**Kick-off: antenna measurement positioner**

Laboratories with small anechoic chambers order these singly. We need a positioner that turns the antenna under test in roll over elevation over azimuth, on a floor slide. Plan for 20 a year. Motors, bearings and switches must be catalogue types, so that a laboratory can still get spares in ten years.

**Antenna**
- Up to 5 kg, within a cylinder 250 mm across and 200 mm deep, with its centre of mass up to 100 mm off the roll axis.
- Flange 100 mm across, with four M6 and two 6 mm dowels on an 80 mm circle.
- Light antennas, up to 1 kg, have a flat slotted foot. Whatever carries or clamps them more than 30 mm in front of the mounting face must not conduct.
- Its centre must be adjustable onto the roll axis over 40 mm.
- Its 4 mm coaxial lead has SMA plugs and must not twist at the antenna.

**Motion**
- Azimuth and roll: a full turn. Elevation: straight down to straight up. All at 8 deg/s.
- Slide: 500 mm at 20 mm/s.
- Lost motion at most 0.1 deg. Every axis holds with the power off.

**Room**
- The three axes meet in one point, 950 to 1,050 mm above the floor.
- Cables aside, nothing that turns reaches beyond 350 mm from the azimuth axis, and the base with its plugs fits in 1,600 mm.
- At most 75 kg.
- The floor takes M10 anchors and is uneven by up to 3 mm either way. People will push with 100 N at antenna height.

**Supply and service**
- 36 V and 200 W from a rack outside the chamber; no mains inside.
- Grease is renewed yearly without taking the machine apart.

**Cost:** €8,000 for parts and labour.

We have saws, lathes, mills, welding and an assembly room. Suppliers nearby offer castings, sheet metal, extrusion, plastics moulding, printing, gears, grinding, heat treatment, coating and circuit boards.

The designer's answer:

## What a 5 kg antenna asks of each axis

An antenna 200 mm deep has its centre about 154 mm in front of the point where the axes meet, and up to 100 mm off the roll axis.

| Axis | Needed | Drive gives |
|---|---|---|
| Roll | 49 N × 0.10 m = 4.9 N m | 20 N m |
| Elevation | 49 N × 0.184 m = 9 N m, plus about 1.4 N m for plate and table | 20 N m |
| Azimuth | under 1 N m, to start an estimated 34 kg head in 0.2 s | 20 N m |
| Slide | 100 N push plus guide drag | 300 N |

The roll drive sits behind the elevation axis and relieves it; I don't count on that.

The push decides the footing. 100 N at 1,005 mm tips with 100 N m. The weight resists with 638 N × 0.135 m = 86 N m, so the machine must be anchored.

## Keeping three axes on one point

| Choice | Taken | Rejected | Why it loses |
|---|---|---|---|
| Azimuth | long spindle in a standing column, bearings 465 mm apart | turntable on the carriage, bearings 50 mm apart | play grows 18-fold at antenna height, against 1.9-fold |
| Head | yoke with two uprights | one arm of the same 140 × 16 plate | 167 N at 150 mm leans it 0.14 deg, more than all the lost motion allowed |
| Reduction | worm, 90:1 | belts, 18:1 | two stages, 0.1 deg a motor step, and a brake on each axis |

The antenna sizes the yoke. Its front corner swings at √(254² + 125²) = 283 mm, and the screw heads on the yoke base lie 319 mm below the axis. The uprights stand 284 mm apart inside, for 250 mm of antenna.

The column is four 40 × 40 × 5 steel angles, welded to feet and a top plate. It is light, and open for the azimuth motor, which is too long to stay inside. Set square, the motor mount would reach 82 mm sideways, where the rear posts begin at 60. The drive is therefore turned 18 deg, and the mount passes the post with 4 mm to spare.

## One worm drive, used three times

Cost decides this. Direct drives with encoders and brakes would strain €8,000. One design of case, carrier and bought worm set, made 60 times a year, serves all three axes.

- **Speed:** 8 deg/s × 90 / 360 = 2 rev/s, or 120 rpm. A 57 mm stepper is taken to give 0.6 N m there. At 38% efficiency, 0.6 × 90 × 0.38 = 20.5 N m.
- **Holding:** the lead angle is atan(1/18) = 3.2 deg, which locks itself. No brakes.
- **Fineness:** one step is 1.8 / 90 = 0.02 deg. Backlash of 0.04 mm at 45 mm radius is 0.05 deg.
- **Wear:** the worm and its bearings sit in a carrier that two screws press toward the wheel. A threaded plug removes the worm's end float.

The roll shaft sets the head's bearing size. A 12 mm bore passes an SMA plug. A 25 mm shaft leaves 2.5 mm of wall under its keyway. The trunnions share its 25 × 47 × 12 bearings, and the drive trunnion its hub.

## Ending a full turn

A fixed stop and a pin would cost the axis their own width. Instead, a pin on the wheel's hub swings a pivoted dog, which can lean either way. The dog opens a limit switch 3.3 deg past the working range and meets a fixed pin at 5.7 deg. A second wheel pin halves the range for elevation.

## A slide that stands on an uneven floor

Two 15 mm profile rails lie 150 mm apart on a channel bed. A Tr16 × 4 screw at 300 rpm gives 20 mm/s and locks itself. The buffers allow 600 mm, and end sensors act 10 mm before them.

Hollow M20 levelling screws carry the bed. The M10 anchor passes through each and clamps it to the floor, so the anchor doesn't bend the bracket.

## Bringing the antenna's centre onto the roll axis

A slider moves 25 mm either way under two clamp strips. It is set with roll at 90 deg, where its track is level and it can't drop. At its end its corner turns at √(74² + 110²) = 132.6 mm, 9.4 mm inside the uprights.

The slider has the 80 mm hole circle. For light antennas it carries an acetal table and jaw with a nylon bolt. The steel screws at the table's root end 17 mm in front of the mounting face.

## Leads through turning joints

The coaxial lead runs through the roll shaft, where a rubber bush grips it. Two open turns behind take up half a turn either way. This saves a rotary joint.

Each rotary axis has one nine-core cable: four cores for the motor, two for 24 V, three for signals. The head's cables hang in loops with slack for half a turn of azimuth either way.

## Making twenty a year

| Pieces | Material | Process | What it asks of the shape |
|---|---|---|---|
| Bed | aluminium 6063-T6 | channel profile, sawn, milled | both rail seats open upward |
| Carriage, yoke, beam, face plate, slider, strips | aluminium 6061-T6 | milled | plain rectangular blanks where possible |
| Gear cases, worm carriers, motor mounts | aluminium 6061-T6 | milled | R6.5 inner corners in a 40 mm deep well |
| Column | mild steel S235 | sawn, laser cut, welded | soles faced and upper bearing seat bored after welding |
| Spindle, trunnions, roll shaft, hubs | steel C45 | turned; shafts ground | steps that bearings pass over |
| Neck, caps, pilot rings | aluminium 6061-T6 | turned | round, drilled after |
| Stop dogs | 42CrMo4 | milled, hardened | flat outline |
| Hoods, box bases, tray, slide cover | aluminium 5052-H32 | laser cut, bent | bend radius of one thickness |
| Table, jaw | acetal | milled | plain blocks |

Cases could be cast, but their bores, seats and threads would still need milling. At 60 a year I spend nothing on patterns.

Motors, couplings, guides, bearings, seals, switches, sensors and connectors are bought. The worm sets and lead screw get ends and holes to our drawing.

## Building it, and reaching the grease

1. Fit rails and end sensors to the bed.
2. On the bench, build the azimuth drive and spindle on the carriage, then slide it onto the rails.
3. Fit the lead screw, end plates and slide motor.
4. Lower the column over the spindle. Fit the upper bearing, set its preload with shims under the cap, and add the neck and the yoke base.
5. Build the roll drive, face plate and table on the beam, and hang it between the uprights.
6. Add the elevation drive, then the cables.

Each case has a grease nipple over its worm. On the head it lies under a hood with six screws; on the azimuth it is reached between the posts.

## Check against the brief

| Target | Verdict |
|---|---|
| 5 kg, 100 mm off axis | met: 10.4 N m at worst, against 20 |
| Antenna 250 × 200 mm | met: 17 mm free each side, 36 mm above the base screws |
| Flange, 80 mm circle | met: four M6 and two 6 mm dowel holes, and 140 mm between the strips for its 100 mm |
| Light antennas, holder not conducting beyond 30 mm | met: its metal ends at 17 mm; the nylon bolt's grip at 1 kg to be tested |
| Adjustment 40 mm | met: 50 mm |
| SMA lead, no twist at the antenna | met: gripped in the roll shaft; life of its open turns to be tested |
| Full turn; elevation down to up | met: ±180 and ±90 deg |
| 8 deg/s; 20 mm/s | met by calculation; efficiencies to be tested |
| Slide 500 mm | met: 580 mm between sensors |
| Lost motion 0.1 deg | to be tested: 0.05 deg in the gear, and 0.03 deg of spindle twist at 20 N m |
| Holds without power | met by calculation: worms at 38% and screw at 35% efficiency lock themselves, as both are under 50% |
| Axes meet at 950 to 1,050 mm | met: 1,005 mm |
| Turning radius 350 mm | met: 313 mm at the side box |
| Base 1,600 mm | met: 1,383 mm with plugs |
| 75 kg | estimated at 65 kg; to be weighed |
| Anchors, 3 mm unevenness | just met on drawn sizes, with the bed set 0.5 mm high: 3.3 mm up, where the tray's screw heads would touch the floor, and 3 mm down, where the lock nuts run out of thread; tolerances need a longer levelling screw |
| 100 N push | met with anchors: 11 MPa in the spindle at its upper bearing, where C45 yields near 300; at the antenna's front corner, 100 N × 0.283 m + 10.4 = 38.7 N m on a worm wheel, or 292 MPa where its bronze bears 425 |
| 36 V, 200 W; no mains inside | power to be tested: shafts need about 40 W, winding heat is unmeasured; no mains: met, the cables carry only 36 V and 24 V |
| Yearly greasing | open: the nipples top up the worm drives, but the cases need an outlet for old grease; the lead screw lies open to a brush; the guide blocks' grease points aren't in the model yet, and their access is to be worked out |
| Catalogue motors, bearings, switches | met: NEMA 23 motors, bearings 6000, 6005, 7000 and 7207, subminiature microswitches |
| €8,000 | not costed: parts and labour must be priced before release; served by three equal worm drives, no encoders, brakes or rotary joint, and no casting patterns |

Trade-offs, and what they leave open:
- Without encoders, a lost step shows only at the next homing. The buyer has yet to be asked whether homing between measurements will do.
- The side box reaches 41 mm in front of the mounting face and will reflect, so it needs absorber, which isn't drawn yet.
- The column's feet and the azimuth case cover some guide-block screws, so changing a block means taking off the head and the column, and for the rear two the azimuth drive as well.
- Loose cable loops can catch when the slide moves. They need a cable chain or guide, still to be designed.

design.py (build123d, millimetres) builds the pieces and their assembly, and ends with product, the parts list, where each made piece names the folder of its shop programs. Its other words: bodies: what moves as one, the first standing still; joins: how the copies of a body hold; joints: a tree, each at 0 in the pose drawn; stops: copies that meet at the end of a range; couples: gears, screws, belts and cables; followers: pushed along until they touch; cables: drawn only; order: each copy with the way it comes from, and how far; show: about six seconds of the product at work; stands: false if it is held, hung or bolted down; mounted: what a wall, door or bench holds; pushed: stays until it is moved on; carries: the load of its use; yearly: how many are made in a year; spec: the ratings, loads, sizes and flows of such a product; drives: what moves each axis; tools: tool points with their payload; unit: two parts of one bought reducer or screw. Part 1 of 4:

FILE: design.py
"""Antenna measurement positioner: roll over elevation over azimuth, on a floor slide."""

import math
from functools import cache

from build123d import *


# ---------------------------------------------------------------- shop standards
PITCH = {2: 0.4, 3: 0.5, 4: 0.7, 5: 0.8, 6: 1, 8: 1.25, 10: 1.5}
CLEARANCE = {2: 2.4, 3: 3.4, 4: 4.5, 5: 5.5, 6: 6.6, 8: 9, 10: 11}
COUNTERBORE = {4: 8, 5: 10, 6: 11, 8: 14}
COUNTERSINK = 2.24  # ISO 10642 head, in thread diameters
LEAD_IN = 0.5
RELIEF = (2, 0.8)  # width and depth of the groove behind a thread, in pitches
SLIP = 0.02  # off a shaft that slides into its hub; twice that on the spindle
GRIP = 0.01  # on a journal that carries a bearing's inner ring (m5)
SHRINK = 0.04  # on the spindle, under the hub that is shrunk onto it
DOWEL, PRESS = 6, 0.02  # the hole is so much smaller in a piece that keeps a pin
CORNER_R = 1  # on the corners of plates that a hand meets
PAINT_GAP = 0.2  # a side, between a painted cover and what it slips over
X, Y, Z = Vector(1, 0, 0), Vector(0, 1, 0), Vector(0, 0, 1)


def grid(x, y, centre=(0, 0)):
    return [(centre[0] + i * x, centre[1] + j * y) for i, j in ((-1, -1), (1, -1), (1, 1), (-1, 1))]


def polar(radius, angle):
    return radius * math.cos(math.radians(angle)), radius * math.sin(math.radians(angle))


def bolt_circle(diameter, count, start=45):
    return [polar(diameter / 2, start + k * 360 / count) for k in range(count)]


# ---------------------------------------------------------------- bought parts: bore, outside, width
SMALL_BEARING = (10, 26, 8)  # 6000 on the lead screw, 7000 angular contact on the worms
HEAD_BEARING = (25, 47, 12)  # 6005, elevation and roll
MAIN_BEARING = (35, 72, 17)  # 7207 angular contact, azimuth
SEAL = (50, 72, 8)
SMALL_KEY = (8, 7, 25, 4)  # DIN 6885 A: width, height, length, depth in the shaft
LARGE_KEY = (10, 8, 32, 5)
KEY_RISE = 3.3  # depth of the keyway in a hub
HUB_NUT = (20, 1, 32, 9)  # thread, pitch, outside, height
NECK_NUT = (30, 1.5, 44, 11)
BEARING_NUT, BEARING_NUT_FACE = (10, 0.75, 18, 7.6), 14.5
# DIN 988; each pack is picked in steps of 0.05 to preload its bearings, and is drawn as one ring
SHIM, HEAD_SHIM, SCREW_SHIM = (56, 71.8, 1), (37, 46.8, 0.5), (19, 25.8, 0.5)
SPONGE_W, SPONGE_L = 6, 40
MOTOR_SIDE, MOTOR_L, MOTOR_PILOT, MOTOR_FLANGE, MOTOR_CAP = 56.4, 56, 38.1, 5, 14  # NEMA 23
MOTOR_HOLES = grid(47.14 / 2, 47.14 / 2)
MOTOR_SHAFT_D, MOTOR_SHAFT_L, SHAFT_FLAT = 8, 21, 0.5
MOTOR_LEADS = (MOTOR_SIDE / 2 + 12, MOTOR_L - 8.4)  # where the leads end: off the axis, behind the flange
COUPLING_D, COUPLING_PART, COUPLING_AT = 20, 10, 5  # two hubs and a spider, each 10 long
RAIL_W, RAIL_H, RAIL_L, RAIL_PITCH, RAIL_SINK = 15, 15, 1120, 60, 5.3
BLOCK_W, BLOCK_H, BLOCK_L, BLOCK_STEEL = 34, 28, 61.4, 39.4
BLOCK_HOLES = grid(13, 13)
SWITCH_L, SWITCH_H, SWITCH_T, SWITCH_FOOT, SWITCH_FREE, SWITCH_PLUNGER, SWITCH_POTTING = 19.8, 10.2, 6.4, 2.9, 8.9, 2.5, 6.4
SWITCH_HOLES = [(-4.75, 0), (4.75, 0)]
SWITCH_TRAVEL, PLUNGER_D, PLUNGER_L = 1, 2, 2.8  # it opens at half its travel
SENSOR_L, SENSOR_W, SENSOR_H = 25, 8, 7
SENSOR_HOLES = [(12, 0), (21, 0)]  # from the sensing tip
BUFFER_D, BUFFER_H = 15, 15
GLAND_M, GLAND_PITCH, GLAND_L, GLAND_THREAD, GLAND_NUT = 16, 1.5, 23, 8, (19, 2.8)
SOCKET_M, SOCKET_L, SOCKET_BACK, PLUG_RING, PLUG_END = 16, 11.5, 12, 5.5, 40  # GX16; from the back of the wall
PORT_HOLE, PORT_WALL, COAX_HOLE = 16.2, 3, 6.5  # glands and sockets take the same hole
SMA_D, SMA_PITCH, SMA_BACK, SMA_L, SMA_IN = 6.35, 0.706, 9, 12, 4
GROMMET_D, GROMMET_RIM, GROMMET_LIP = 12, 16, 2
NIPPLE_M, NIPPLE_THREAD = 6, 5.5
JAW_WASHER = (10.5, 30, 2.5)
AXIS_CABLE, MOTOR_LEAD, PIGTAIL, SENSOR_LEAD, COAX = 6.2, 4, 4, 2.8, 4
CLIP_D, CLIP_T, CLIP_REACH = 6, 1.2, 11
STANDOFF_H = 8
PIN_PITCH, PIN_HOLE, HEADER_FLOOR, HEADER_H, HEADER_Y, PLUG_H, PLUG_Y = 2.5, 0.95, 2, 7, (-3.4, 2.35), 9.8, (-2.6, 1.5)  # JST XH, top entry; y from its pins

# ---------------------------------------------------------------- slide
BED_Z, BED_W, BED_H, BED_WALL, BED_FLOOR = 8, 170, 62, 18, 9  # height and floor
BED_NEAR, BED_FAR = -650, 495  # the carriage stops a finger's width short of both end plates
BED_L, BED_MID = BED_FAR - BED_NEAR, (BED_FAR + BED_NEAR) / 2
SEAT_H, SEAT_PLAY = 60, 0.3  # the right rail lies against its shoulder, the left one is set parallel to it
RAIL_X = 75
RAIL_HOLES = [k * RAIL_PITCH for k in range(-9, 10)]
RAIL_Z = BED_Z + SEAT_H
TRAVEL = (-305, 295)
SCREW_D, SCREW_LEAD, SCREW_Z = 16, 4, 80
END_W, NEAR_T, NEAR_H, FAR_T, FAR_H = 180, 16, 88, 24, 102
END_HOLES = grid(76, 17, (0, 30))  # across, and above the bed's underside
END_SINK, NEAR_SEAT = 7, 13  # the seat leaves the lead screw's end room to float
FAR_CABLE_HOLE, FAR_CABLE_D = (-40, 18), 10
FAR_SIDE_HOLE = (18, 85)  # from the bed's end, and up
FAR_UNDER_HOLES = [(-55, 12), (55, 12)]  # across, and from the bed's end
BRACKET_LEG, BRACKET_T, BRACKET_L = 50, 8, 60
BRACKET_AT = (-420, 420)  # from the bed's middle
BRACKET_HOLES = [(-18, 36), (18, 36)]  # along, and up
LEVELLER, LEVELLER_M, LEVELLER_PITCH, LEVELLER_H, LEVELLER_FOOT, LEVELLER_KEY = (32, 0), 20, 1.5, 30, (36, 4), 12
NUT_D, NUT_L, NUT_FLANGE_W, NUT_FLANGE_T, NUT_SPIGOT = 30, 102, 56, 10, (22, 6)
NUT_HOLES = [(-21, 0), (21, 0)]
NUT_BLOCK_Y, NUT_BLOCK_L, NUT_BLOCK_W, NUT_BLOCK_DOWN, NUT_BLOCK_R, NUT_BLOCK_BORE = -210, 124, 64, 34, 5.5, 18
NUT_BLOCK_LET_IN = 4
NUT_BLOCK_HOLES = [(0, 50), (0, 110)]  # behind its front face
FLAG_Y, FLAG_GAP = NUT_BLOCK_Y + NUT_BLOCK_L / 2, 1.5
STOP_W, STOP_T, STOP_H, STOP_BUFFER, STOP_SINK = 40, 20, 47, 38, 10
STOP_HOLES = [(-13, 0), (13, 0)]
STOP_AT = (NUT_BLOCK_Y + TRAVEL[0] - BUFFER_H - STOP_T / 2, NUT_BLOCK_Y + NUT_BLOCK_L + TRAVEL[1] + BUFFER_H + STOP_T / 2)
END_SENSOR_AT = [(-2, FLAG_Y + end) for end in TRAVEL]  # the flag comes over a sensor 10 mm before the buffer
LEAD_RUN_X, LEAD_CLIPS = 44, (-150, 210, 420)  # the sensors' leads along the bed's floor
TRAY_T, TRAY_L, TRAY_H, TRAY_LIP = 3, 185, 103, 20
TRAY_LIP_FROM = FAR_T + 6
TRAY_LIP_HOLES = (60, 160)
SOCKETS = [(x, 72) for x in (-54, -18, 18, 54)]  # for the controller; across, and above the tray's underside
AXIS_SOCKETS = [(x, 30) for x in (64, 32, 0)]  # for the cables of azimuth, elevation and roll
TRAY_GLAND, COAX_SOCKET = (-32, 30), (-64, 30)
COVER_T, COVER_FROM = 1.5, 10
COVER_SIDE = END_W / 2 + PAINT_GAP + COVER_T

# ---------------------------------------------------------------- carriage and column
CARRIAGE_Z, CARRIAGE_T = RAIL_Z + BLOCK_H, 16
CARRIAGE_TOP = CARRIAGE_Z + CARRIAGE_T
COLUMN_W, POST_LEG, POST_T = 200, 40, 5
CARRIAGE_HALF, TONGUE_W, TONGUE_Y = 132, 176, -240
BLOCKS = grid(RAIL_X, 80)
BLOCK_SINK = 8.5
CARRIAGE_SEAT, CARRIAGE_BORE = 12, 62
CARRIAGE_CLIP = (24, -176)
FOOT_T, FOOT_REACH, FOOT_CORNER = 10, 130, 94
FOOT_SCREW, FOOT_DOWEL, FOOT_DOWEL_PLAY = (86, 117), (69, 119), 0.1
TOP_Z, TOP_T, TOP_SPOT = 580, 15, 1  # at the cap's seat, which is spot-faced so deep
TOP_STUDS, TOP_STUD_D = grid(70, 70)[::2], 7  # two studs hold the welded column down on its feet while its seat is bored
POST_L = TOP_Z - TOP_T - CARRIAGE_TOP - FOOT_T
POST_CLIPS = (100, 75)  # above the post's foot
TUBE_D, TUBE_WALL = 76, 1.5  # it lifts off over the upper bearing
CAP_D, CAP_SEAT, CAP_T, CAP_RECESS, CAP_BORE = 104, 105, 6, 3, 52
CAP_HOLES = bolt_circle(90, 4, 0)
SPINDLE_D, SPINDLE_BORE = 42, 20

# ---------------------------------------------------------------- yoke and head
YOKE_Z, YOKE_W, YOKE_D, YOKE_TOP, BASE_T, UPRIGHT_T = 660, 316, 140, 1055, 20, 16
BASE_W = YOKE_W - 2 * UPRIGHT_T
AXIS_Z = 1005
NECK_D, NECK_NOSE, NECK_PILOT = TUBE_D, (46, 5), (46, 3)
NECK_Z = TOP_Z + CAP_RECESS - SHIM[2]
NECK_HOLES, NECK_DOWEL = bolt_circle(62, 6, 30), (-31, 0)
UPRIGHT_SINK = 9
BASE_SCREWS, BASE_DOWELS = (-52, 0, 52), (-26, 26)
DOWEL_SLOT_L = 8
UPRIGHT_CLIPS = [(4, -265), (55, -278)]  # across, and from the axis
HEAD_SEAT, HEAD_BORE = 14, 41
END_CAP_D, END_CAP_T = 98, 6
BEAM_L, BEAM_D, BEAM_H = BASE_W - 4, 60, 80
BEAM_POCKET, BEAM_POCKET_DEPTH, BEAM_POCKET_R = (44, 44), 70, 9
TRUNNION_IN, COLLAR_D = 40, 31
BEAM_POCKET_X = BEAM_L / 2 - TRUNNION_IN - BEAM_POCKET[0] / 2
SLIT, CLAMP_SCREW = 2, (128, -28)
SHOULDER = UPRIGHT_T - HEAD_SEAT
SLEEVE_L = BEAM_D - SHOULDER - HEAD_BEARING[2] - HEAD_SEAT
ROLL_FLANGE_D, ROLL_FLANGE_T, ROLL_GAP, ROLL_BORE = 60, 8, 1, 12  # the bore passes an SMA plug
ROLL_HOLES, ROLL_DOWEL = bolt_circle(46, 4), (0, 22)
FACE_W, FACE_H, FACE_T, FACE_RECESS, FEED_HOLE = 176, 170, 10, 3, 14
FACE_Y = -BEAM_D / 2 - ROLL_GAP - ROLL_FLANGE_T + FACE_RECESS  # the face plate's back
SLIDER_W, SLIDER_T, SLIDER_RISE = 148, 8, 25  # it is set so far either way, to bring the antenna's centre onto the roll axis; roll stands at 90 for that, so its track is level
SLIDER_PIN, SLIDER_PIN_L, SLIDER_PIN_OUT, SLIDER_PIN_PLAY = (-41, 0), 12, 3, 0.5  # keeps the loosened slider from dropping out
STRIP_W, STRIP_T, STRIP_LIP, STRIP_HEEL, STRIP_RELIEF, STRIP_SINK = 18, 11, 4.2, 3, 0.5, 4.5
STRIP_HOLES = [(10, y) for y in (-60, 0, 60)]  # from the lip's edge
ANTENNA_PCD = 80  # antenna flange in place of the table, four M6 and two dowels; its feed is SMA, and larger connectors take an adapter in front of it
ANTENNA_HOLES, ANTENNA_DOWELS = bolt_circle(ANTENNA_PCD, 4), bolt_circle(ANTENNA_PCD, 2, 90)
TABLE_W, TABLE_L, TABLE_T, TABLE_DROP, TABLE_LET_IN = 138, 130, 20, 15, 2
TABLE_SCREWS = (-54, -18, 18, 54)
TABLE_SLOT = (48, 116)  # travel of the clamp bolt, from the table's root
TABLE_NOTCH = (18, 30)  # width and depth; it keeps the coaxial lead's way open at every height of the slider
TABLE_HOLES = grid(25, 25, (0, -70))  # four M6, which hold an antenna too heavy for the jaw
JAW_W, JAW_H = 24, 18
TABLE_Y = FACE_Y - FACE_T - SLIDER_T + TABLE_LET_IN

# ---------------------------------------------------------------- worm drive, three alike
# A drive's frame: z along the output from the case's underside, x toward the worm, y toward the motor.
MODULE, TEETH, WORM_PITCH_D, PRESSURE_ANGLE, BACKLASH = 1, 90, 18, 20, 0.04
CENTRES = (MODULE * TEETH + WORM_PITCH_D) / 2
WORM_LEAD = math.pi * MODULE
LEAD_ANGLE = math.degrees(math.atan(MODULE / WORM_PITCH_D))
WORM_Z, WORM_D, WORM_ROOT_D, WORM_L, WORM_SHANK = 30, WORM_PITCH_D + 2 * MODULE, WORM_PITCH_D - 2.5 * MODULE, 32, 14
WORM_FAR, WORM_NEAR = -30, 48  # the shoulders at its bearings
WHEEL_D, WHEEL_THROAT, WHEEL_T = MODULE * (TEETH + 4), MODULE * (TEETH + 2), 10
WHEEL_Z = WORM_Z - WHEEL_T / 2
WHEEL_HOLES = bolt_circle(66, 4)
PIN_D, PIN_L, PIN_OUT, PIN_R, STOP_PIN_L, STOP_PIN_IN = 6, 24, 8, 38, 20, 14
FULL_TURN_PINS, HALF_TURN_PINS = (-90,), (0, 180)
WHEEL_SLOT_W, WHEEL_SLOT_L = 6.1, 6.6  # radial slots for the pins, so that the pilot alone centres the wheel
HUB_FLANGE_D, HUB_FLANGE_T, HUB_TOP, HUB_KEY_Z = 86, 6.5, 54, 28
CASE_H, CASE_FLOOR, CASE_SHELF, CASE_R, CASE_WALL, CASE_SIDE = 48, 8, 16, 54, 6, 87
BAY_END, BAY_SIDE, BAY_THIN, BAY_KNEE, BAY_NARROW = 104, 24.5, 4, 66, -30  # the bay for the dog and the sealed switches
CASE_RECESS, CASE_BORE = MAIN_BEARING[2] - CARRIAGE_SEAT, 64
CASE_HOLES = bolt_circle(84, 4)
LID_T, LID_BOSS, LID_BORE, LID_R, LID_SEAM, SERVICE_T = 4, 6, 66, 43, 0.3, 3
GASKET_T, GASKET_SQUEEZE = 1, 0.2
LID_Z = CASE_H + GASKET_T - GASKET_SQUEEZE
SERVICE_TOP = LID_Z + SERVICE_T
LID_KNEE, LID_END = -12, 24  # where the seam between both lids leaves the round, and where it meets the case's edge
LID_HOLES = [(-51, 14), (-36, -36), (14, -51)]
SERVICE_HOLES, BAY_HOLES = [(34, -51), (84, -44), (84, 46)], [(18.5, 101), (-25, 101), (-51, 52)]
GROMMET, NIPPLE, GREASE_HOLE = (-20, 86), (56, 0), 8
CARRIER_W, CARRIER_TOP, CARRIER_FAR, CARRIER_NEAR, CARRIER_BITE, CARRIER_SINK = 45.5, CASE_H, -46, 60, 49, 6
CARRIER_HOLES = grid(17, 40, (CENTRES, 0))
CARRIER_SLACK = 5  # the holes round its M4 screws leave it half a millimetre each way
PRELOAD_M, PRELOAD_PITCH, PRELOAD_THREAD, PRELOAD_NOSE, PRELOAD_KEY = 27, 1, 6, 25, 17
PRELOAD_L, PRELOAD_DEPTH = WORM_FAR - SMALL_BEARING[2] - CARRIER_FAR, PRELOAD_THREAD + 1.5 * PRELOAD_PITCH
PRELOAD_LOCK, PRELOAD_LOCK_L = (CENTRES, CARRIER_FAR + PRELOAD_THREAD / 2), 4
ADJUSTERS = (-25, 25)
MOUNT_SIDE, MOUNT_L, MOUNT_SPIGOT, MOUNT_BORE, MOUNT_GRIP, MOUNT_PILOT = 56, 38, 4, 22, 16, 2
MOUNT_HOLES = grid(13, 13)
MOUNT_WINDOWS, MOUNT_WINDOW_D = (COUPLING_AT + 5, COUPLING_AT + 25), 8
SHAFT_END = COUPLING_AT + COUPLING_PART + 0.5  # of a worm or the lead screw, inside the motor mount
DOG_Y, DOG_T, DOG_BAR, DOG_HUB, DOG_FINGER, DOG_ARM, DOG_PLAY = 62, 5.8, 6, 13, 27, 8.3, 0.1
PIVOT_D, PIVOT_HEAD = 8, (12, 3)
DOG_FREE, DOG_SWING, DOG_STOP_AT = 16, 23, 13  # degrees until an arm meets a switch, and until the finger meets a stop pin so far from the pivot
DOG_STOP = Vector((DOG_BAR + PIN_D) / 2, -DOG_STOP_AT).rotate(Axis.Z, DOG_SWING)
DOG_STOPS = [(side * DOG_STOP.X, DOG_Y + DOG_STOP.Y) for side in (-1, 1)]
SWITCH_X = 10.2
SWITCH_Y = DOG_Y + DOG_ARM * math.sin(math.radians(DOG_FREE)) + DOG_BAR / 2 + SWITCH_FREE
HOME_ANGLE, HOME_R = 120, PIN_R + PIN_D / 2 + 1
HOME_HOLES = [polar(HOME_R + along, HOME_ANGLE) for along, _ in SENSOR_HOLES]
LIMIT_HOLES = [(side * SWITCH_X + x, SWITCH_Y) for side in (-1, 1) for x, _ in SWITCH_HOLES]
BOARD_T, BOARD_Z, BOARD_R = 1.6, SERVICE_TOP + STANDOFF_H, 4.5  # it stands on the service lid, outside the grease
BOARD_MIDDLE, BOARD_HALF = (-11.5, 66), (28.5, 16)
BOARD_HOLES = grid(BOARD_HALF[0] - BOARD_R, BOARD_HALF[1] - BOARD_R, BOARD_MIDDLE)
FRONT_ROW, REAR_ROW = 55, 69
HEADERS = {"Axis": (9, -18.5, FRONT_ROW), "Motor": (4, 1.5, FRONT_ROW), "Home": (3, -25, REAR_ROW), "Limit": (5, -10.75, REAR_ROW)}  # poles, middle; no two plugs are alike
GUARD_LEFT, GUARD_RIGHT, GUARD_FRONT, GUARD_REAR, GUARD_NARROW, GUARD_KNEE, GUARD_H = -45, 22, 45, 97.5, -33, 78.5, 45  # the cover of the azimuth board
GUARD_PORT_Z, GUARD_SOCKET_X, GUARD_GLAND_Y = 30, 0, 66
AZIMUTH_SKEW = 18  # the azimuth motor leaves between the rear posts
BOX_LEFT, BOX_RIGHT, BOX_TOP, BOX_BOTTOM, BOX_D, BOX_T, BOX_LIP, HOOD_T = -65, 95, -57, 161, 140, 3, 20, 1.5
BOX_GAP = 0.3
BOX_HOLE = 73
BOX_SCREWS, LIP_HOLE_Z = (-35, 50, 135), 13
BOX_SOCKET, BOX_GLAND = (8, 37), (-25, 100)  # across, and above the case's underside

# ================================================================ features
UP, DOWN = (Align.CENTER, Align.CENTER, Align.MIN), (Align.CENTER, Align.CENTER, Align.MAX)


def at(origin, z=Z, x=None):
    """A place whose z axis, and x axis if it matters, point as given."""
    return Location(Plane(origin=origin, x_dir=x, z_dir=z))


def on(points, height, z=Z):
    """Places for holes in a level face."""
    return [at((x, y, height), z, X) for x, y in points]


def hole(d, depth):
    Cylinder(d / 2, depth, align=DOWN, mode=Mode.SUBTRACT)


def tapped(m, depth):
    """A blind thread, with three pitches of core hole under it."""
    hole(m, depth)
    hole(m - PITCH[m], depth + 3 * PITCH[m])


def counterbored(m, depth, through):
    hole(CLEARANCE[m], through)
    hole(COUNTERBORE[m], depth)


def countersunk(m, through):
    hole(CLEARANCE[m], through)
    Cone(m / 2, COUNTERSINK * m / 2, (COUNTERSINK - 1) * m / 2, align=DOWN, mode=Mode.SUBTRACT)


def seat(d, depth):
    """A bore that takes a bearing, a seal or a pilot, with its lead-in."""
    hole(d, depth)
    Cone(d / 2, d / 2 + LEAD_IN, LEAD_IN, align=DOWN, mode=Mode.SUBTRACT)


def block(x0, x1, y0, y1, z0, z1, mode=Mode.ADD):
    with Locations(((x0 + x1) / 2, (y0 + y1) / 2, (z0 + z1) / 2)):
        Box(abs(x1 - x0), abs(y1 - y0), abs(z1 - z0), mode=mode)


def outline(corners):
    """A flat shape from its corners (x, y, radius), counter-clockwise."""
    with BuildSketch() as flat:
        Polygon(*[corner[:2] for corner in corners], align=None)
        for x, y, radius in corners:
            if radius:
                fillet(flat.vertices().sort_by_distance((x, y, 0))[0], radius)
    return flat.sketch


def stepped(start, steps, inside=False):
    """The (radius, z) line of a shaft or bore: steps are (diameter, z where it ends), and each edge has its lead-in."""
    way = -1 if inside else 1
    line = [(steps[0][0] / 2 - way * LEAD_IN, start), (steps[0][0] / 2, start + LEAD_IN)]
    for (d, z), (next_d, _) in zip(steps, steps[1:]):
        r, next_r = d / 2, next_d / 2
        if abs(next_r - r) <= LEAD_IN:
            line += [(r, z), (next_r, z + LEAD_IN)]
        elif way * (next_r - r) > 0:
            line += [(r, z), (next_r - way * LEAD_IN, z), (next_r, z + LEAD_IN)]
        else:
            line += [(r, z - LEAD_IN), (r - way * LEAD_IN, z), (next_r, z)]
    d, end = steps[-1]
    return line + [(d / 2, end - LEAD_IN), (d / 2 - way * LEAD_IN, end)]


def turned(outside, inside=None):
    """Revolves the section between two such lines about z."""
    inside = inside or [(0, outside[0][1]), (0, outside[-1][1])]
    revolve(Plane.XZ * outline([(r, z, 0) for r, z in outside + inside[::-1]]), Axis.Z)


def relief(m, pitch, start):
    """The run-out groove behind a thread."""
    with BuildSketch(Plane.XY.offset(start), mode=Mode.PRIVATE) as ring:
        Circle(m / 2)
        Circle(m / 2 - RELIEF[1] * pitch, mode=Mode.SUBTRACT)
    extrude(ring.sketch, amount=RELIEF[0] * pitch, mode=Mode.SUBTRACT)


def key_seat(key, shaft_d, z):
    """A closed keyway on the +x side of a shaft."""
    width, height, length, depth = key
    with BuildSketch(Plane.YZ.offset(shaft_d / 2 - depth), mode=Mode.PRIVATE) as slot:
        with Locations((0, z)):
            SlotOverall(length, width, rotation=90)
    extrude(slot.sketch, amount=height, mode=Mode.SUBTRACT)


def keyway(key, bore, z0, z1):
    block(0, bore / 2 + KEY_RISE, -key[0] / 2, key[0] / 2, z0, z1, Mode.SUBTRACT)


def hex_socket(across, top, depth):
    with BuildSketch(Plane.XY.offset(top), mode=Mode.PRIVATE) as socket:
        RegularPolygon(across / 2, 6, major_radius=False)
    extrude(socket.sketch, amount=-depth, mode=Mode.SUBTRACT)


def flange(root, out, length, height, t):
    """A sheet's bend, at a radius of one thickness, and the leg beyond it. root: the middle of the line on the underside where the bend starts."""
    with BuildSketch(Plane(origin=root, x_dir=out, z_dir=out.cross(Z)), mode=Mode.PRIVATE) as section:
        with Locations((0, 2 * t)):
            Circle(2 * t)
            Circle(t, mode=Mode.SUBTRACT)
        Rectangle(2 * t, 2 * t, align=(Align.MIN, Align.MIN), mode=Mode.INTERSECT)
        with Locations((t, 2 * t)):
            Rectangle(t, height - 2 * t, align=(Align.MIN, Align.MIN))
    extrude(section.sketch, amount=length / 2, both=True)


# ================================================================ slide
BED_SECTION = [(-BED_W / 2, 0, 0), (BED_W / 2, 0, 0), (BED_W / 2, BED_H, 0), (BED_W / 2 - BED_WALL, BED_H, 0), (BED_W / 2 - BED_WALL, BED_FLOOR, 0),
               (BED_WALL - BED_W / 2, BED_FLOOR, 0), (BED_WALL - BED_W / 2, BED_H, 0), (-BED_W / 2, BED_H, 0)]
SEAT_EDGES = (-RAIL_X - RAIL_W / 2 - SEAT_PLAY, RAIL_X + RAIL_W / 2)
BED_RAIL_HOLES = [(side * RAIL_X, y) for side in (-1, 1) for y in RAIL_HOLES]
BED_STOP_HOLES = [(x, y - BED_MID) for y in STOP_AT for x, _ in STOP_HOLES]
BED_SENSOR_HOLES = [(x + along, y - BED_MID) for x, y in END_SENSOR_AT for along, _ in SENSOR_HOLES]
BED_CLIP_HOLES = [(LEAD_RUN_X + CLIP_REACH, y - BED_MID) for y in LEAD_CLIPS]
BED_END_HOLES = [((x, end * BED_L / 2, z), Y * end) for end in (-1, 1) for x, z in END_HOLES]
BED_SIDE_HOLES = [((side * BED_W / 2, y + along, z), X * side) for side in (-1, 1) for y in BRACKET_AT for along, z in BRACKET_HOLES]
THREAD_DEPTH = {"rail": 12, "sensor": 6.5, "bed end": 15, "bed side": 11.5, "mount": 10, "cover": 8, "nut": 12, "flag": 12, "buffer": 11, "neck": 14,
                "base": 20, "case": 11, "lid": 8, "motor": 9, "table": 21}


def make_bed():
    with BuildPart() as bed:
        extrude(Plane.XZ * outline(BED_SECTION), amount=BED_L / 2, both=True)
        block(*SEAT_EDGES, -BED_L / 2, BED_L / 2, SEAT_H, BED_H, Mode.SUBTRACT)
        with Locations(*on(BED_RAIL_HOLES, SEAT_H)):
            tapped(4, THREAD_DEPTH["rail"])
        with Locations(*on(BED_STOP_HOLES, BED_FLOOR)):
            hole(5, BED_FLOOR)
        with Locations(*on(BED_CLIP_HOLES, BED_FLOOR)):
            hole(4, BED_FLOOR)
        with Locations(*on(BED_SENSOR_HOLES, BED_FLOOR)):
            tapped(2, THREAD_DEPTH["sensor"])
        with Locations(*[at(*mouth) for mouth in BED_END_HOLES]):
            tapped(6, THREAD_DEPTH["bed end"])
        with Locations(*[at(*mouth) for mouth in BED_SIDE_HOLES]):
            tapped(6, THREAD_DEPTH["bed side"])
    return bed.part


def angle_section(leg, t):
    return outline([(0, 0, 0), (leg, 0, 0), (leg, t, 0), (t, t, 0), (t, leg, 0), (0, leg, 0)])


def make_floor_bracket():
    with BuildPart() as bracket:
        extrude(Plane.XZ * angle_section(BRACKET_LEG, BRACKET_T), amount=BRACKET_L / 2, both=True)
        with Locations(*[at((BRACKET_T, y, z), X) for y, z in BRACKET_HOLES]):
            hole(CLEARANCE[6], BRACKET_T)
        with Locations((*LEVELLER, BRACKET_T)):
            hole(LEVELLER_M, BRACKET_T)
    return bracket.part


LEVELLER_OUTSIDE = stepped(0, [LEVELLER_FOOT, (LEVELLER_M, LEVELLER_H)])


def make_levelling_screw():
    """An M10 floor anchor passes through it and clamps it to the floor, so the anchor's pull does not reach the bracket."""
    with BuildPart() as screw:
        turned(LEVELLER_OUTSIDE)
        relief(LEVELLER_M, LEVELLER_PITCH, LEVELLER_FOOT[1])
        hex_socket(LEVELLER_KEY, LEVELLER_H, LEVELLER_H)
    return screw.part


SCREW_AXIS = (0, SCREW_Z - BED_Z)
FAR_MOUNT_HOLES = [(x, y + SCREW_AXIS[1]) for x, y in MOUNT_HOLES]
FAR_SEAT, FAR_BORE = 2 * SMALL_BEARING[2] + SCREW_SHIM[2] + MOUNT_SPIGOT, 20
NEAR_CORNERS = [(x, y, CORNER_R) for x, y in grid(END_W / 2, NEAR_H / 2, (0, NEAR_H / 2))]


def make_near_plate():
    with BuildPart() as plate:
        extrude(outline(NEAR_CORNERS), amount=NEAR_T)
        with Locations(*on(END_HOLES, NEAR_T)):
            counterbored(6, END_SINK, NEAR_T)
        with Locations(*on([SCREW_AXIS], 0, -Z)):  # the screw's floating bearing
            seat(SMALL_BEARING[1], NEAR_SEAT)
    return plate.part


def make_far_plate():
    with BuildPart() as plate:
        block(-END_W / 2, END_W / 2, 0, FAR_H, 0, FAR_T)
        with Locations(*on(END_HOLES, FAR_T)):
            counterbored(6, END_SINK, FAR_T)
        with Locations((*SCREW_AXIS, FAR_T)):  # the screw's two fixed bearings
            seat(SMALL_BEARING[1], FAR_SEAT)
            hole(FAR_BORE, FAR_T)
        with Locations(*on(FAR_MOUNT_HOLES, FAR_T)):
            tapped(4, THREAD_DEPTH["mount"])
        with Locations((*FAR_CABLE_HOLE, FAR_T)):
            hole(FAR_CABLE_D, FAR_T)
        with Locations(*[at((side * END_W / 2, *FAR_SIDE_HOLE[::-1]), X * side) for side in (-1, 1)]):
            tapped(3, THREAD_DEPTH["cover"])
        with Locations(*[at((x, 0, z), -Y) for x, z in FAR_UNDER_HOLES]):
            tapped(4, THREAD_DEPTH["cover"])
    return plate.part


NUT_BLOCK_TOP = CARRIAGE_Z + NUT_BLOCK_LET_IN - SCREW_Z
NUT_BLOCK_CORNERS = [(x, y, NUT_BLOCK_R) for x, y in grid(NUT_BLOCK_W / 2, NUT_BLOCK_L / 2, (0, NUT_BLOCK_L / 2))]


def make_nut_block():
    with BuildPart() as carrier:
        extrude(Pos(0, 0, -NUT_BLOCK_DOWN) * outline(NUT_BLOCK_CORNERS), amount=NUT_BLOCK_DOWN + NUT_BLOCK_TOP)
        with Locations(at((0, 0, 0), -Y)):
            hole(NUT_BLOCK_BORE, NUT_BLOCK_L)
            seat(NUT_SPIGOT[0], NUT_SPIGOT[1] + 1)
        with Locations(*[at((x, 0, z), -Y) for x, z in NUT_HOLES]):
            tapped(5, THREAD_DEPTH["nut"])
        with Locations(*on(NUT_BLOCK_HOLES, NUT_BLOCK_TOP)):
            hole(6, NUT_BLOCK_TOP)
        with Locations(at((0, NUT_BLOCK_L / 2, -NUT_BLOCK_DOWN), -Z)):
            tapped(8, THREAD_DEPTH["flag"])
    return carrier.part


def make_stop_block():
    with BuildPart() as stop:
        Box(STOP_W, STOP_T, STOP_H, align=UP)
        with Locations(*on(STOP_HOLES, STOP_H)):
            counterbored(5, STOP_SINK, STOP_H)
        with Locations(at((0, STOP_T / 2, STOP_BUFFER), Y)):
            tapped(4, THREAD_DEPTH["buffer"])
    return stop.part


TRAY_HOLES = ((PORT_HOLE, SOCKETS + AXIS_SOCKETS + [TRAY_GLAND]), (COAX_HOLE, [COAX_SOCKET]))


def make_connector_tray():
    half, end = END_W / 2 - 2 * TRAY_T, TRAY_L - 2 * TRAY_T
    with BuildPart() as tray:
        block(-half, half, 0, end, 0, TRAY_T)
        flange((0, end, 0), Y, 2 * half, TRAY_H, TRAY_T)
        for side in (-1, 1):
            block(side * half, side * (half - TRAY_T), 0, TRAY_LIP_FROM, 0, TRAY_T, Mode.SUBTRACT)  # bend relief
            flange((side * half, (TRAY_LIP_FROM + end - TRAY_T) / 2, 0), X * side, end - TRAY_T - TRAY_LIP_FROM, TRAY_LIP, TRAY_T)
            block(side * half, side * (END_W / 2 - TRAY_T), TRAY_L - TRAY_T, TRAY_L, 3 * TRAY_T, TRAY_H)
            with Locations(*[at((side * END_W / 2, y, LIP_HOLE_Z), X * side) for y in TRAY_LIP_HOLES]):
                hole(3, TRAY_T)
        with Locations(*on(FAR_UNDER_HOLES, TRAY_T)):
            hole(CLEARANCE[4], TRAY_T)
        for d, places in TRAY_HOLES:
            with Locations(*[at((x, TRAY_L, z), Y) for x, z in places]):
                hole(d, TRAY_T)
    return tray.part


COVER_TOP = FAR_H + 1 + COVER_T  # above the bed's underside
COVER_H = COVER_TOP + TRAY_T - 1
COVER_L = TRAY_L - COVER_FROM
COVER_HOLES = [(y - COVER_FROM, COVER_TOP - z) for y, z in [(y, LIP_HOLE_Z - TRAY_T) for y in TRAY_LIP_HOLES] + [FAR_SIDE_HOLE]]


def make_slide_cover():
    half = COVER_SIDE - 2 * COVER_T
    with BuildPart() as cover:
        block(-half, half, 0, COVER_L, 0, COVER_T)
        for side in (-1, 1):
            flange((side * half, COVER_L / 2, 0), X * side, COVER_L, COVER_H, COVER_T)
            with Locations(*[at((side * COVER_SIDE, y, z), X * side) for y, z in COVER_HOLES]):
                hole(CLEARANCE[3], COVER_T)
    return cover.part


# ================================================================ carriage and column
def skewed(points):
    """Points of the azimuth drive, as they lie on the carriage."""
    return [tuple(Vector(x, y).rotate(Axis.Z, AZIMUTH_SKEW))[:2] for x, y in points]


CARRIAGE_SIDE = [(TONGUE_W / 2, TONGUE_Y, 3), (TONGUE_W / 2, -CARRIAGE_HALF, 9), (COLUMN_W / 2, -CARRIAGE_HALF, 2), (COLUMN_W / 2, CARRIAGE_HALF, 3)]
CARRIAGE_CORNERS = CARRIAGE_SIDE + [(-x, y, r) for x, y, r in CARRIAGE_SIDE[::-1]]
CARRIAGE_BLOCK_HOLES = [(x + i, y + j) for x, y in BLOCKS for i, j in BLOCK_HOLES]
CARRIAGE_NUT_HOLES = [(x, NUT_BLOCK_Y + y) for x, y in NUT_BLOCK_HOLES]
CARRIAGE_POCKET = [(x, y, NUT_BLOCK_R) for x, y in grid(NUT_BLOCK_W / 2 + 0.5, NUT_BLOCK_L / 2 + 0.1, (0, FLAG_Y))]  # the block finds its place sideways
COLUMN_DOWELS = grid(*FOOT_DOWEL)[::2]


def make_carriage_plate():
    with BuildPart() as plate:
        extrude(outline(CARRIAGE_CORNERS), amount=CARRIAGE_T)
        extrude(outline(CARRIAGE_POCKET), amount=NUT_BLOCK_LET_IN, mode=Mode.SUBTRACT)
        with Locations((0, 0, CARRIAGE_T)):
            seat(MAIN_BEARING[1], CARRIAGE_SEAT)
            hole(CARRIAGE_BORE, CARRIAGE_T)
        with Locations(*on(CARRIAGE_BLOCK_HOLES, CARRIAGE_T)):
            counterbored(4, BLOCK_SINK, CARRIAGE_T)
        for d, places in ((CLEARANCE[6], CARRIAGE_NUT_HOLES), (8, grid(*FOOT_SCREW)), (DOWEL - PRESS, COLUMN_DOWELS), (5, skewed(CASE_HOLES)), (4, [CARRIAGE_CLIP])):
            with Locations(*on(places, CARRIAGE_T)):
                hole(d, CARRIAGE_T)
    return plate.part


FOOT_CORNERS = [(COLUMN_W / 2, COLUMN_W / 2 - POST_LEG, 0), (COLUMN_W / 2, FOOT_REACH, 3), (COLUMN_W / 2 - POST_LEG, FOOT_REACH, 3),
                (COLUMN_W / 2 - POST_LEG, FOOT_CORNER, 0), (FOOT_CORNER, COLUMN_W / 2 - POST_LEG, 0)]


def foot_plate():
    with BuildPart() as foot:
        extrude(outline(FOOT_CORNERS), amount=FOOT_T)
        with Locations((*FOOT_SCREW, FOOT_T)):
            hole(CLEARANCE[8], FOOT_T)
    return foot.part


def make_post_foot():
    """The four soles are faced in one cut after welding; the top plate is then spot-faced and bored from them and the two dowel holes."""
    with BuildPart() as foot:
        add(foot_plate())
        with Locations(*on([FOOT_DOWEL], 0, -Z)):
            seat(DOWEL + FOOT_DOWEL_PLAY, FOOT_T)
    return foot.part


def make_plain_foot():
    with BuildPart() as foot:
        add(foot_plate())
        mirror(about=Plane.YZ, mode=Mode.REPLACE)
    return foot.part


def make_post():
    with BuildPart() as post:
        extrude(angle_section(POST_LEG, POST_T), amount=POST_L)
    return post.part


def make_cable_post():
    with BuildPart() as post:
        add(make_post())
        with Locations(*[at((0, POST_LEG / 2, z), -X) for z in POST_CLIPS]):
            hole(4, POST_T)
    return post.part


TUBE_Z = CARRIAGE_TOP + HUB_TOP
TUBE_L = TOP_Z - TOP_T - TUBE_Z


def make_centre_tube():
    with BuildPart() as tube:
        with BuildSketch():
            Circle(TUBE_D / 2)
            Circle(TUBE_D / 2 - TUBE_WALL, mode=Mode.SUBTRACT)
        extrude(amount=TUBE_L)
    return tube.part


TOP_CORNERS = [(x, y, CORNER_R) for x, y in grid(COLUMN_W / 2, COLUMN_W / 2)]


def make_top_plate():
    with BuildPart() as plate:
        extrude(outline(TOP_CORNERS), amount=TOP_T + TOP_SPOT)
        with Locations((0, 0, TOP_T + TOP_SPOT)):
            hole(CAP_SEAT, TOP_SPOT)
        with Locations(*on(TOP_STUDS, TOP_T + TOP_SPOT)):
            hole(TOP_STUD_D, TOP_T + TOP_SPOT)
        with Locations((0, 0, TOP_T)):  # H7: the outer ring slides, so the shims set its preload
            seat(MAIN_BEARING[1], TOP_T)
        with Locations(*on(CAP_HOLES, TOP_T)):
            hole(5, TOP_T)
    return plate.part


CAP_OUTSIDE = stepped(0, [(CAP_D, CAP_T)])
CAP_INSIDE = stepped(0, [(MAIN_BEARING[1], CAP_RECESS), (CAP_BORE + 4, CAP_T)], True)


def make_bearing_cap():
    with BuildPart() as cap:
        turned(CAP_OUTSIDE, CAP_INSIDE)
        with Locations(*on(CAP_HOLES, CAP_T)):
            countersunk(5, CAP_T)
    return cap.part


# The spindle's z is the azimuth drive's.
SPINDLE_FOOT, SPINDLE_SHOULDER = -CARRIAGE_SEAT, NECK_Z - MAIN_BEARING[2] - CARRIAGE_TOP
SPINDLE_THREAD = YOKE_Z + NECK_PILOT[1] - 2 - CARRIAGE_TOP
SPINDLE_END = SPINDLE_THREAD + NECK_NUT[3] + 4
SPINDLE_KEYS = (HUB_KEY_Z, SPINDLE_THREAD - 35)
SPINDLE_OUTSIDE = stepped(SPINDLE_FOOT, [(MAIN_BEARING[0] + GRIP, CASE_RECESS), (MAIN_BEARING[0] + SHRINK, HUB_TOP), (SPINDLE_D, SPINDLE_SHOULDER),
                                         (MAIN_BEARING[0] + GRIP, SPINDLE_SHOULDER + MAIN_BEARING[2]), (MAIN_BEARING[0] - 2 * SLIP, SPINDLE_THREAD), (NECK_NUT[0], SPINDLE_END)])


def make_spindle():
    with BuildPart() as spindle:
        turned(SPINDLE_OUTSIDE, [(SPINDLE_BORE / 2, SPINDLE_FOOT), (SPINDLE_BORE / 2, SPINDLE_END)])
        relief(*NECK_NUT[:2], SPINDLE_THREAD)
        for z in SPINDLE_KEYS:
            key_seat(LARGE_KEY, MAIN_BEARING[0], z)
    return spindle.part


# ================================================================ yoke and head
NECK_H = YOKE_Z - NECK_Z
NECK_OUTSIDE = stepped(0, [NECK_NOSE, (NECK_D, NECK_H), (NECK_PILOT[0] - SLIP, NECK_H + NECK_PILOT[1])])
NECK_INSIDE = stepped(0, [(MAIN_BEARING[0], NECK_H + NECK_PILOT[1])], True)
DOWEL_IN = 12


def make_neck():
    with BuildPart() as neck:
        turned(NECK_OUTSIDE, NECK_INSIDE)
        keyway(LARGE_KEY, MAIN_BEARING[0], 0, NECK_H + NECK_PILOT[1])
        with Locations(*on(NECK_HOLES, NECK_H)):
            tapped(6, THREAD_DEPTH["neck"])
        with Locations((*NECK_DOWEL, NECK_H)):
            hole(DOWEL - PRESS, DOWEL_IN + 1)
    return neck.part


def make_yoke_base():
    with BuildPart() as base:
        Box(BASE_W, YOKE_D, BASE_T, align=UP)
        with Locations((0, 0, BASE_T)):
            seat(NECK_PILOT[0], BASE_T)
        with Locations(*on(NECK_HOLES, BASE_T)):
            hole(CLEARANCE[6], BASE_T)
        with Locations((*NECK_DOWEL, BASE_T)):
            hole(DOWEL, BASE_T)
        for side in (-1, 1):
            with Locations(*[at((side * BASE_W / 2, y, BASE_T / 2), X * side) for y in BASE_SCREWS]):
                tapped(8, THREAD_DEPTH["base"])
            with Locations(*[at((side * BASE_W / 2, y, BASE_T / 2), X * side) for y in BASE_DOWELS]):
                hole(DOWEL - PRESS, DOWEL_IN + 1)
    return base.part


UPRIGHT_FOOT, UPRIGHT_H = YOKE_Z - AXIS_Z, YOKE_TOP - YOKE_Z
UPRIGHT_CORNERS = [(x, y, CORNER_R) for x, y in grid(YOKE_D / 2, UPRIGHT_H / 2, (0, UPRIGHT_FOOT + UPRIGHT_H / 2))]
UPRIGHT_SCREWS = [(x, UPRIGHT_FOOT + BASE_T / 2) for x in BASE_SCREWS]
UPRIGHT_DOWELS = [(x, UPRIGHT_FOOT + BASE_T / 2) for x in BASE_DOWELS]


def dowel_slot():
    """The first dowel places the upright; the second only squares it, in a slot that points at the first."""
    with BuildSketch() as flat:
        with Locations(UPRIGHT_DOWELS[1]):
            SlotOverall(DOWEL_SLOT_L, DOWEL + SLIP)
    return flat.sketch


def make_upright():
    squaring = dowel_slot()
    with BuildPart() as upright:
        extrude(outline(UPRIGHT_CORNERS), amount=UPRIGHT_T)
        with Locations((0, 0, UPRIGHT_T)):
            seat(HEAD_BEARING[1], HEAD_SEAT)
            hole(HEAD_BORE, UPRIGHT_T)
        with Locations(*on(UPRIGHT_SCREWS, UPRIGHT_T)):
            counterbored(8, UPRIGHT_SINK, UPRIGHT_T)
        extrude(squaring, amount=UPRIGHT_T, mode=Mode.SUBTRACT)
        for d, places in ((DOWEL, UPRIGHT_DOWELS[:1]), (5, CASE_HOLES), (4, UPRIGHT_CLIPS)):
            with Locations(*on(places, UPRIGHT_T)):
                hole(d, UPRIGHT_T)
    return upright.part


RETAIN = HEAD_SEAT - HEAD_BEARING[2] - HEAD_SHIM[2]  # spigot that holds a bearing's outer ring, through its shims
END_CAP_OUTSIDE = stepped(-RETAIN, [(HEAD_BEARING[1] - 0.05, 0), (END_CAP_D, END_CAP_T)])
END_CAP_RECESS = 3


def make_end_cap():
    with BuildPart() as cap:
        turned(END_CAP_OUTSIDE)
        with Locations(at((0, 0, -RETAIN), -Z)):
            hole(HEAD_BORE, END_CAP_RECESS)
        with Locations(*on(CASE_HOLES, END_CAP_T)):
            countersunk(5, END_CAP_T)
    return cap.part


BEAM_POCKETS = [[(x, y, BEAM_POCKET_R) for x, y in grid(BEAM_POCKET[0] / 2, BEAM_POCKET[1] / 2, (side * BEAM_POCKET_X, 0))] for side in (-1, 1)]


def make_cross_beam():
    with BuildPart() as beam:
        Box(BEAM_L, BEAM_D, BEAM_H)
        with Locations(at((0, BEAM_D / 2, 0), Y)):  # both roll bearings, from behind
            seat(HEAD_BEARING[1], BEAM_D - SHOULDER)
            hole(HEAD_BORE, BEAM_D)
        with Locations(*[at((x, BEAM_D / 2, z), Y) for x, z in CASE_HOLES]):
            tapped(5, THREAD_DEPTH["case"])
        for side, pocket in zip((-1, 1), BEAM_POCKETS):  # each end is a slit clamp round its trunnion
            extrude(Pos(0, 0, -BEAM_H / 2) * outline(pocket), amount=BEAM_POCKET_DEPTH, mode=Mode.SUBTRACT)
            with Locations(at((side * BEAM_L / 2, 0, 0), X * side)):
                seat(HEAD_BEARING[0], TRUNNION_IN + BEAM_POCKET_R)
            block(side * BEAM_POCKET_X, side * BEAM_L / 2, -SLIT / 2, SLIT / 2, -BEAM_H / 2, 0, Mode.SUBTRACT)
            with Locations(at((side * CLAMP_SCREW[0], -BEAM_D / 2, CLAMP_SCREW[1]), -Y)):
                hole(CLEARANCE[8], BEAM_D / 2)
                hole(8, BEAM_D)
        block(BEAM_POCKET_X, BEAM_L / 2, -HEAD_BEARING[0] / 2 - KEY_RISE, 0, -SMALL_KEY[0] / 2, SMALL_KEY[0] / 2, Mode.SUBTRACT)
    return beam.part


# The z of both trunnions and of the roll shaft is that of their drive.
JOURNAL = (-BOX_T - HEAD_SEAT, -BOX_T - HEAD_SEAT + HEAD_BEARING[2])
BEAM_END = (BEAM_L - YOKE_W) / 2 - BOX_T
HUB_THREAD, HUB_END = HUB_TOP - 1, HUB_TOP + HUB_NUT[3] + 1
HUB_STEPS = [(HEAD_BEARING[0] + GRIP, JOURNAL[1]), (HEAD_BEARING[0] - SLIP, HUB_THREAD), (HUB_NUT[0], HUB_END)]
BEAM_STEPS = [(HEAD_BEARING[0] - SLIP, BEAM_END), (COLLAR_D, JOURNAL[0])]
DRIVE_TRUNNION_OUTSIDE = stepped(BEAM_END - TRUNNION_IN, BEAM_STEPS + HUB_STEPS)
IDLE_TRUNNION_OUTSIDE = stepped(BEAM_END - TRUNNION_IN, BEAM_STEPS + HUB_STEPS[:1])
TRUNNION_KEYS = (BEAM_END - TRUNNION_IN / 2, HUB_KEY_Z)
ROLL_FLANGE_BACK = -BOX_T - BEAM_D - ROLL_GAP
ROLL_FRONT = ROLL_FLANGE_BACK - ROLL_FLANGE_T
ROLL_JOURNAL = -BOX_T - BEAM_D + SHOULDER
ROLL_OUTSIDE = stepped(ROLL_FRONT, [(ROLL_FLANGE_D - SLIP, ROLL_FLANGE_BACK), (COLLAR_D, ROLL_JOURNAL)] + HUB_STEPS)
ROLL_INSIDE = stepped(ROLL_FRONT, [(ROLL_BORE, HUB_END)], True)
SLEEVE_OUTSIDE, SLEEVE_INSIDE = stepped(0, [(COLLAR_D, SLEEVE_L)]), stepped(0, [(HEAD_BEARING[0] + 0.2, SLEEVE_L)], True)


def make_drive_trunnion():
    with BuildPart() as trunnion:
        turned(DRIVE_TRUNNION_OUTSIDE)
        relief(*HUB_NUT[:2], HUB_THREAD)
        for z in TRUNNION_KEYS:
            key_seat(SMALL_KEY, HEAD_BEARING[0], z)
    return trunnion.part


def make_idle_trunnion():
    with BuildPart() as trunnion:
        turned(IDLE_TRUNNION_OUTSIDE)
    return trunnion.part


def make_roll_shaft():
    with BuildPart() as shaft:
        turned(ROLL_OUTSIDE, ROLL_INSIDE)
        relief(*HUB_NUT[:2], HUB_THREAD)
        key_seat(SMALL_KEY, HEAD_BEARING[0], HUB_KEY_Z)
        for d, places in ((5, ROLL_HOLES), (DOWEL - PRESS, [ROLL_DOWEL])):
            with Locations(*on(places, ROLL_FLANGE_BACK)):
                hole(d, ROLL_FLANGE_T)
    return shaft.part


def make_bearing_sleeve():
    with BuildPart() as sleeve:
        turned(SLEEVE_OUTSIDE, SLEEVE_INSIDE)
    return sleeve.part

STRIP_X = FACE_W / 2 - STRIP_W
FACE_STRIP_HOLES = [(side * (STRIP_X + x), y) for side in (-1, 1) for x, y in STRIP_HOLES]
FACE_DOWEL = (ROLL_DOWEL[0], -ROLL_DOWEL[1])
FACE_INDEX = ANTENNA_DOWELS[0]  # a pin through the slider into this hole puts the antenna flange on the roll axis


def make_face_plate():
    with BuildPart() as plate:
        Box(FACE_W, FACE_H, FACE_T, align=UP)
        with Locations(at((0, 0, 0), -Z)):
            seat(ROLL_FLANGE_D, FACE_RECESS)
        with Locations(*on(ROLL_HOLES, FACE_T)):
            countersunk(5, FACE_T)
        for d, places in ((FEED_HOLE, [(0, 0)]), (DOWEL, [FACE_DOWEL, FACE_INDEX]), (DOWEL - PRESS, [SLIDER_PIN]), (4, FACE_STRIP_HOLES)):
            with Locations(*on(places, FACE_T)):
                hole(d, FACE_T)
    return plate.part


def make_clamp_strip():
    """It stands on its heel and on the slider's edge, so its screws squeeze the slider."""
    with BuildPart() as strip:
        block(0, STRIP_W, -FACE_H / 2, FACE_H / 2, 0, STRIP_T)
        block(0, STRIP_LIP, -FACE_H / 2, FACE_H / 2, 0, SLIDER_T, Mode.SUBTRACT)
        block(0, STRIP_W - STRIP_HEEL, -FACE_H / 2, FACE_H / 2, 0, STRIP_RELIEF, Mode.SUBTRACT)
        with Locations(*on(STRIP_HOLES, STRIP_T)):
            counterbored(4, STRIP_SINK, STRIP_T)
    return strip.part


TABLE_MID = -TABLE_DROP - TABLE_T / 2
SLIDER_TABLE_HOLES = [(x, TABLE_MID) for x in TABLE_SCREWS]
SLIDER_GROOVE, PIN_GROOVE_DEPTH = TABLE_T + 0.1, SLIDER_PIN_OUT + SLIDER_PIN_PLAY


def slot(place, length, width):
    """A slot along y, so long between the centres of its ends."""
    with BuildSketch() as flat:
        with Locations(place):
            SlotCenterToCenter(length, width, rotation=90)
    return flat.sketch


def slider_slots():
    """The slot for the coaxial lead, and the groove for the pin."""
    return slot((0, 0), 2 * SLIDER_RISE, FEED_HOLE), slot(SLIDER_PIN, 2 * SLIDER_RISE - SLIDER_PIN_PLAY, DOWEL + SLIDER_PIN_PLAY)


def make_slider():
    feed, groove = slider_slots()
    with BuildPart() as slider:
        Box(SLIDER_W, FACE_H, SLIDER_T, align=UP)
        extrude(feed, amount=SLIDER_T, mode=Mode.SUBTRACT)
        extrude(groove, amount=PIN_GROOVE_DEPTH, mode=Mode.SUBTRACT)
        with Locations((0, TABLE_MID, SLIDER_T)):
            Box(SLIDER_W, SLIDER_GROOVE, TABLE_LET_IN, align=DOWN, mode=Mode.SUBTRACT)
        with Locations(*on(SLIDER_TABLE_HOLES, 0, -Z)):
            countersunk(6, SLIDER_T)
        with Locations(*on(ANTENNA_HOLES, SLIDER_T)):
            hole(6, SLIDER_T)
        with Locations(*on(ANTENNA_DOWELS, SLIDER_T)):
            hole(DOWEL, SLIDER_T)
    return slider.part


TABLE_CORNERS = [(-TABLE_W / 2, -TABLE_L, 6), (TABLE_W / 2, -TABLE_L, 6), (TABLE_W / 2, 0, 0), (-TABLE_W / 2, 0, 0)]
JAW_CORNERS = [(x, y, 4) for x, y in grid(TABLE_W / 2, JAW_W / 2)]


def table_slots():
    """The slot for the clamp bolt, and the notch for the coaxial lead."""
    return slot((0, -sum(TABLE_SLOT) / 2), TABLE_SLOT[1] - TABLE_SLOT[0], CLEARANCE[10]), slot((0, 0), 2 * TABLE_NOTCH[1] - TABLE_NOTCH[0], TABLE_NOTCH[0])


def make_antenna_table():
    bolt_slot, notch = table_slots()
    with BuildPart() as table:
        extrude(outline(TABLE_CORNERS), amount=TABLE_T)
        extrude(bolt_slot, amount=TABLE_T, mode=Mode.SUBTRACT)
        extrude(notch, amount=TABLE_T, mode=Mode.SUBTRACT)
        with Locations(*on(TABLE_HOLES, TABLE_T)):
            hole(6, TABLE_T)
        with Locations(*[at((x, 0, TABLE_T / 2), Y) for x in TABLE_SCREWS]):
            tapped(6, THREAD_DEPTH["table"])
    return table.part


def make_antenna_jaw():
    """For antennas to 1 kg. Its bolt passes through the antenna's foot, up to 8 thick, and squeezes it onto the table; the foot's rear edge lies against the slider."""
    with BuildPart() as jaw:
        extrude(outline(JAW_CORNERS), amount=JAW_H)
        with Locations((0, 0, JAW_H)):
            hole(CLEARANCE[10], JAW_H)
    return jaw.part


# ================================================================ worm drive
INNER_R, INNER_SIDE, CASE_NOTCH = CASE_R - CASE_WALL, CASE_SIDE - CASE_WALL, 2 * CENTRES - CASE_SIDE + CASE_WALL
CASE_CORNERS = [(-CASE_R, -CASE_R, CASE_R), (CASE_SIDE, -CASE_R, 10), (CASE_SIDE, CASE_R, 2), (BAY_SIDE, CASE_R, 10.5), (BAY_SIDE, BAY_END, 4), (BAY_NARROW, BAY_END, 6), (-CASE_R, BAY_KNEE, 12)]
ROOM_R, NOTCH_END = 6.5, CASE_R + 20
NOTCH_CORNERS = [(INNER_SIDE, -INNER_R, ROOM_R), (INNER_SIDE, NOTCH_END, 0), (CASE_NOTCH, NOTCH_END, 0)]
CASE_ROOM = [(-INNER_R, -INNER_R, INNER_R), *NOTCH_CORNERS, (CASE_NOTCH, INNER_R, 0), (BAY_SIDE - BAY_THIN, INNER_R, 6), (BAY_SIDE - BAY_THIN, BAY_END - CASE_WALL, ROOM_R),
             (BAY_NARROW + 3, BAY_END - CASE_WALL, ROOM_R), (-INNER_R, BAY_KNEE - 2, ROOM_R)]
CARRIER_CORNERS = [(CENTRES - CARRIER_W / 2, CARRIER_FAR, 2), (CENTRES + CARRIER_W / 2, CARRIER_FAR, 4), (CENTRES + CARRIER_W / 2, CARRIER_NEAR, 0), (CENTRES - CARRIER_W / 2, CARRIER_NEAR, 0)]
DOG_HOLES, CASE_TOP_HOLES = [(0, DOG_Y), *DOG_STOPS], LID_HOLES + SERVICE_HOLES + BAY_HOLES


def case_well():
    """The deep part of the case, for the wheel and the worm carrier."""
    return outline([(0, -INNER_R, 0), *NOTCH_CORNERS, (CASE_NOTCH, 0, 0), (0, 0, 0)]) + Circle(INNER_R, mode=Mode.PRIVATE)
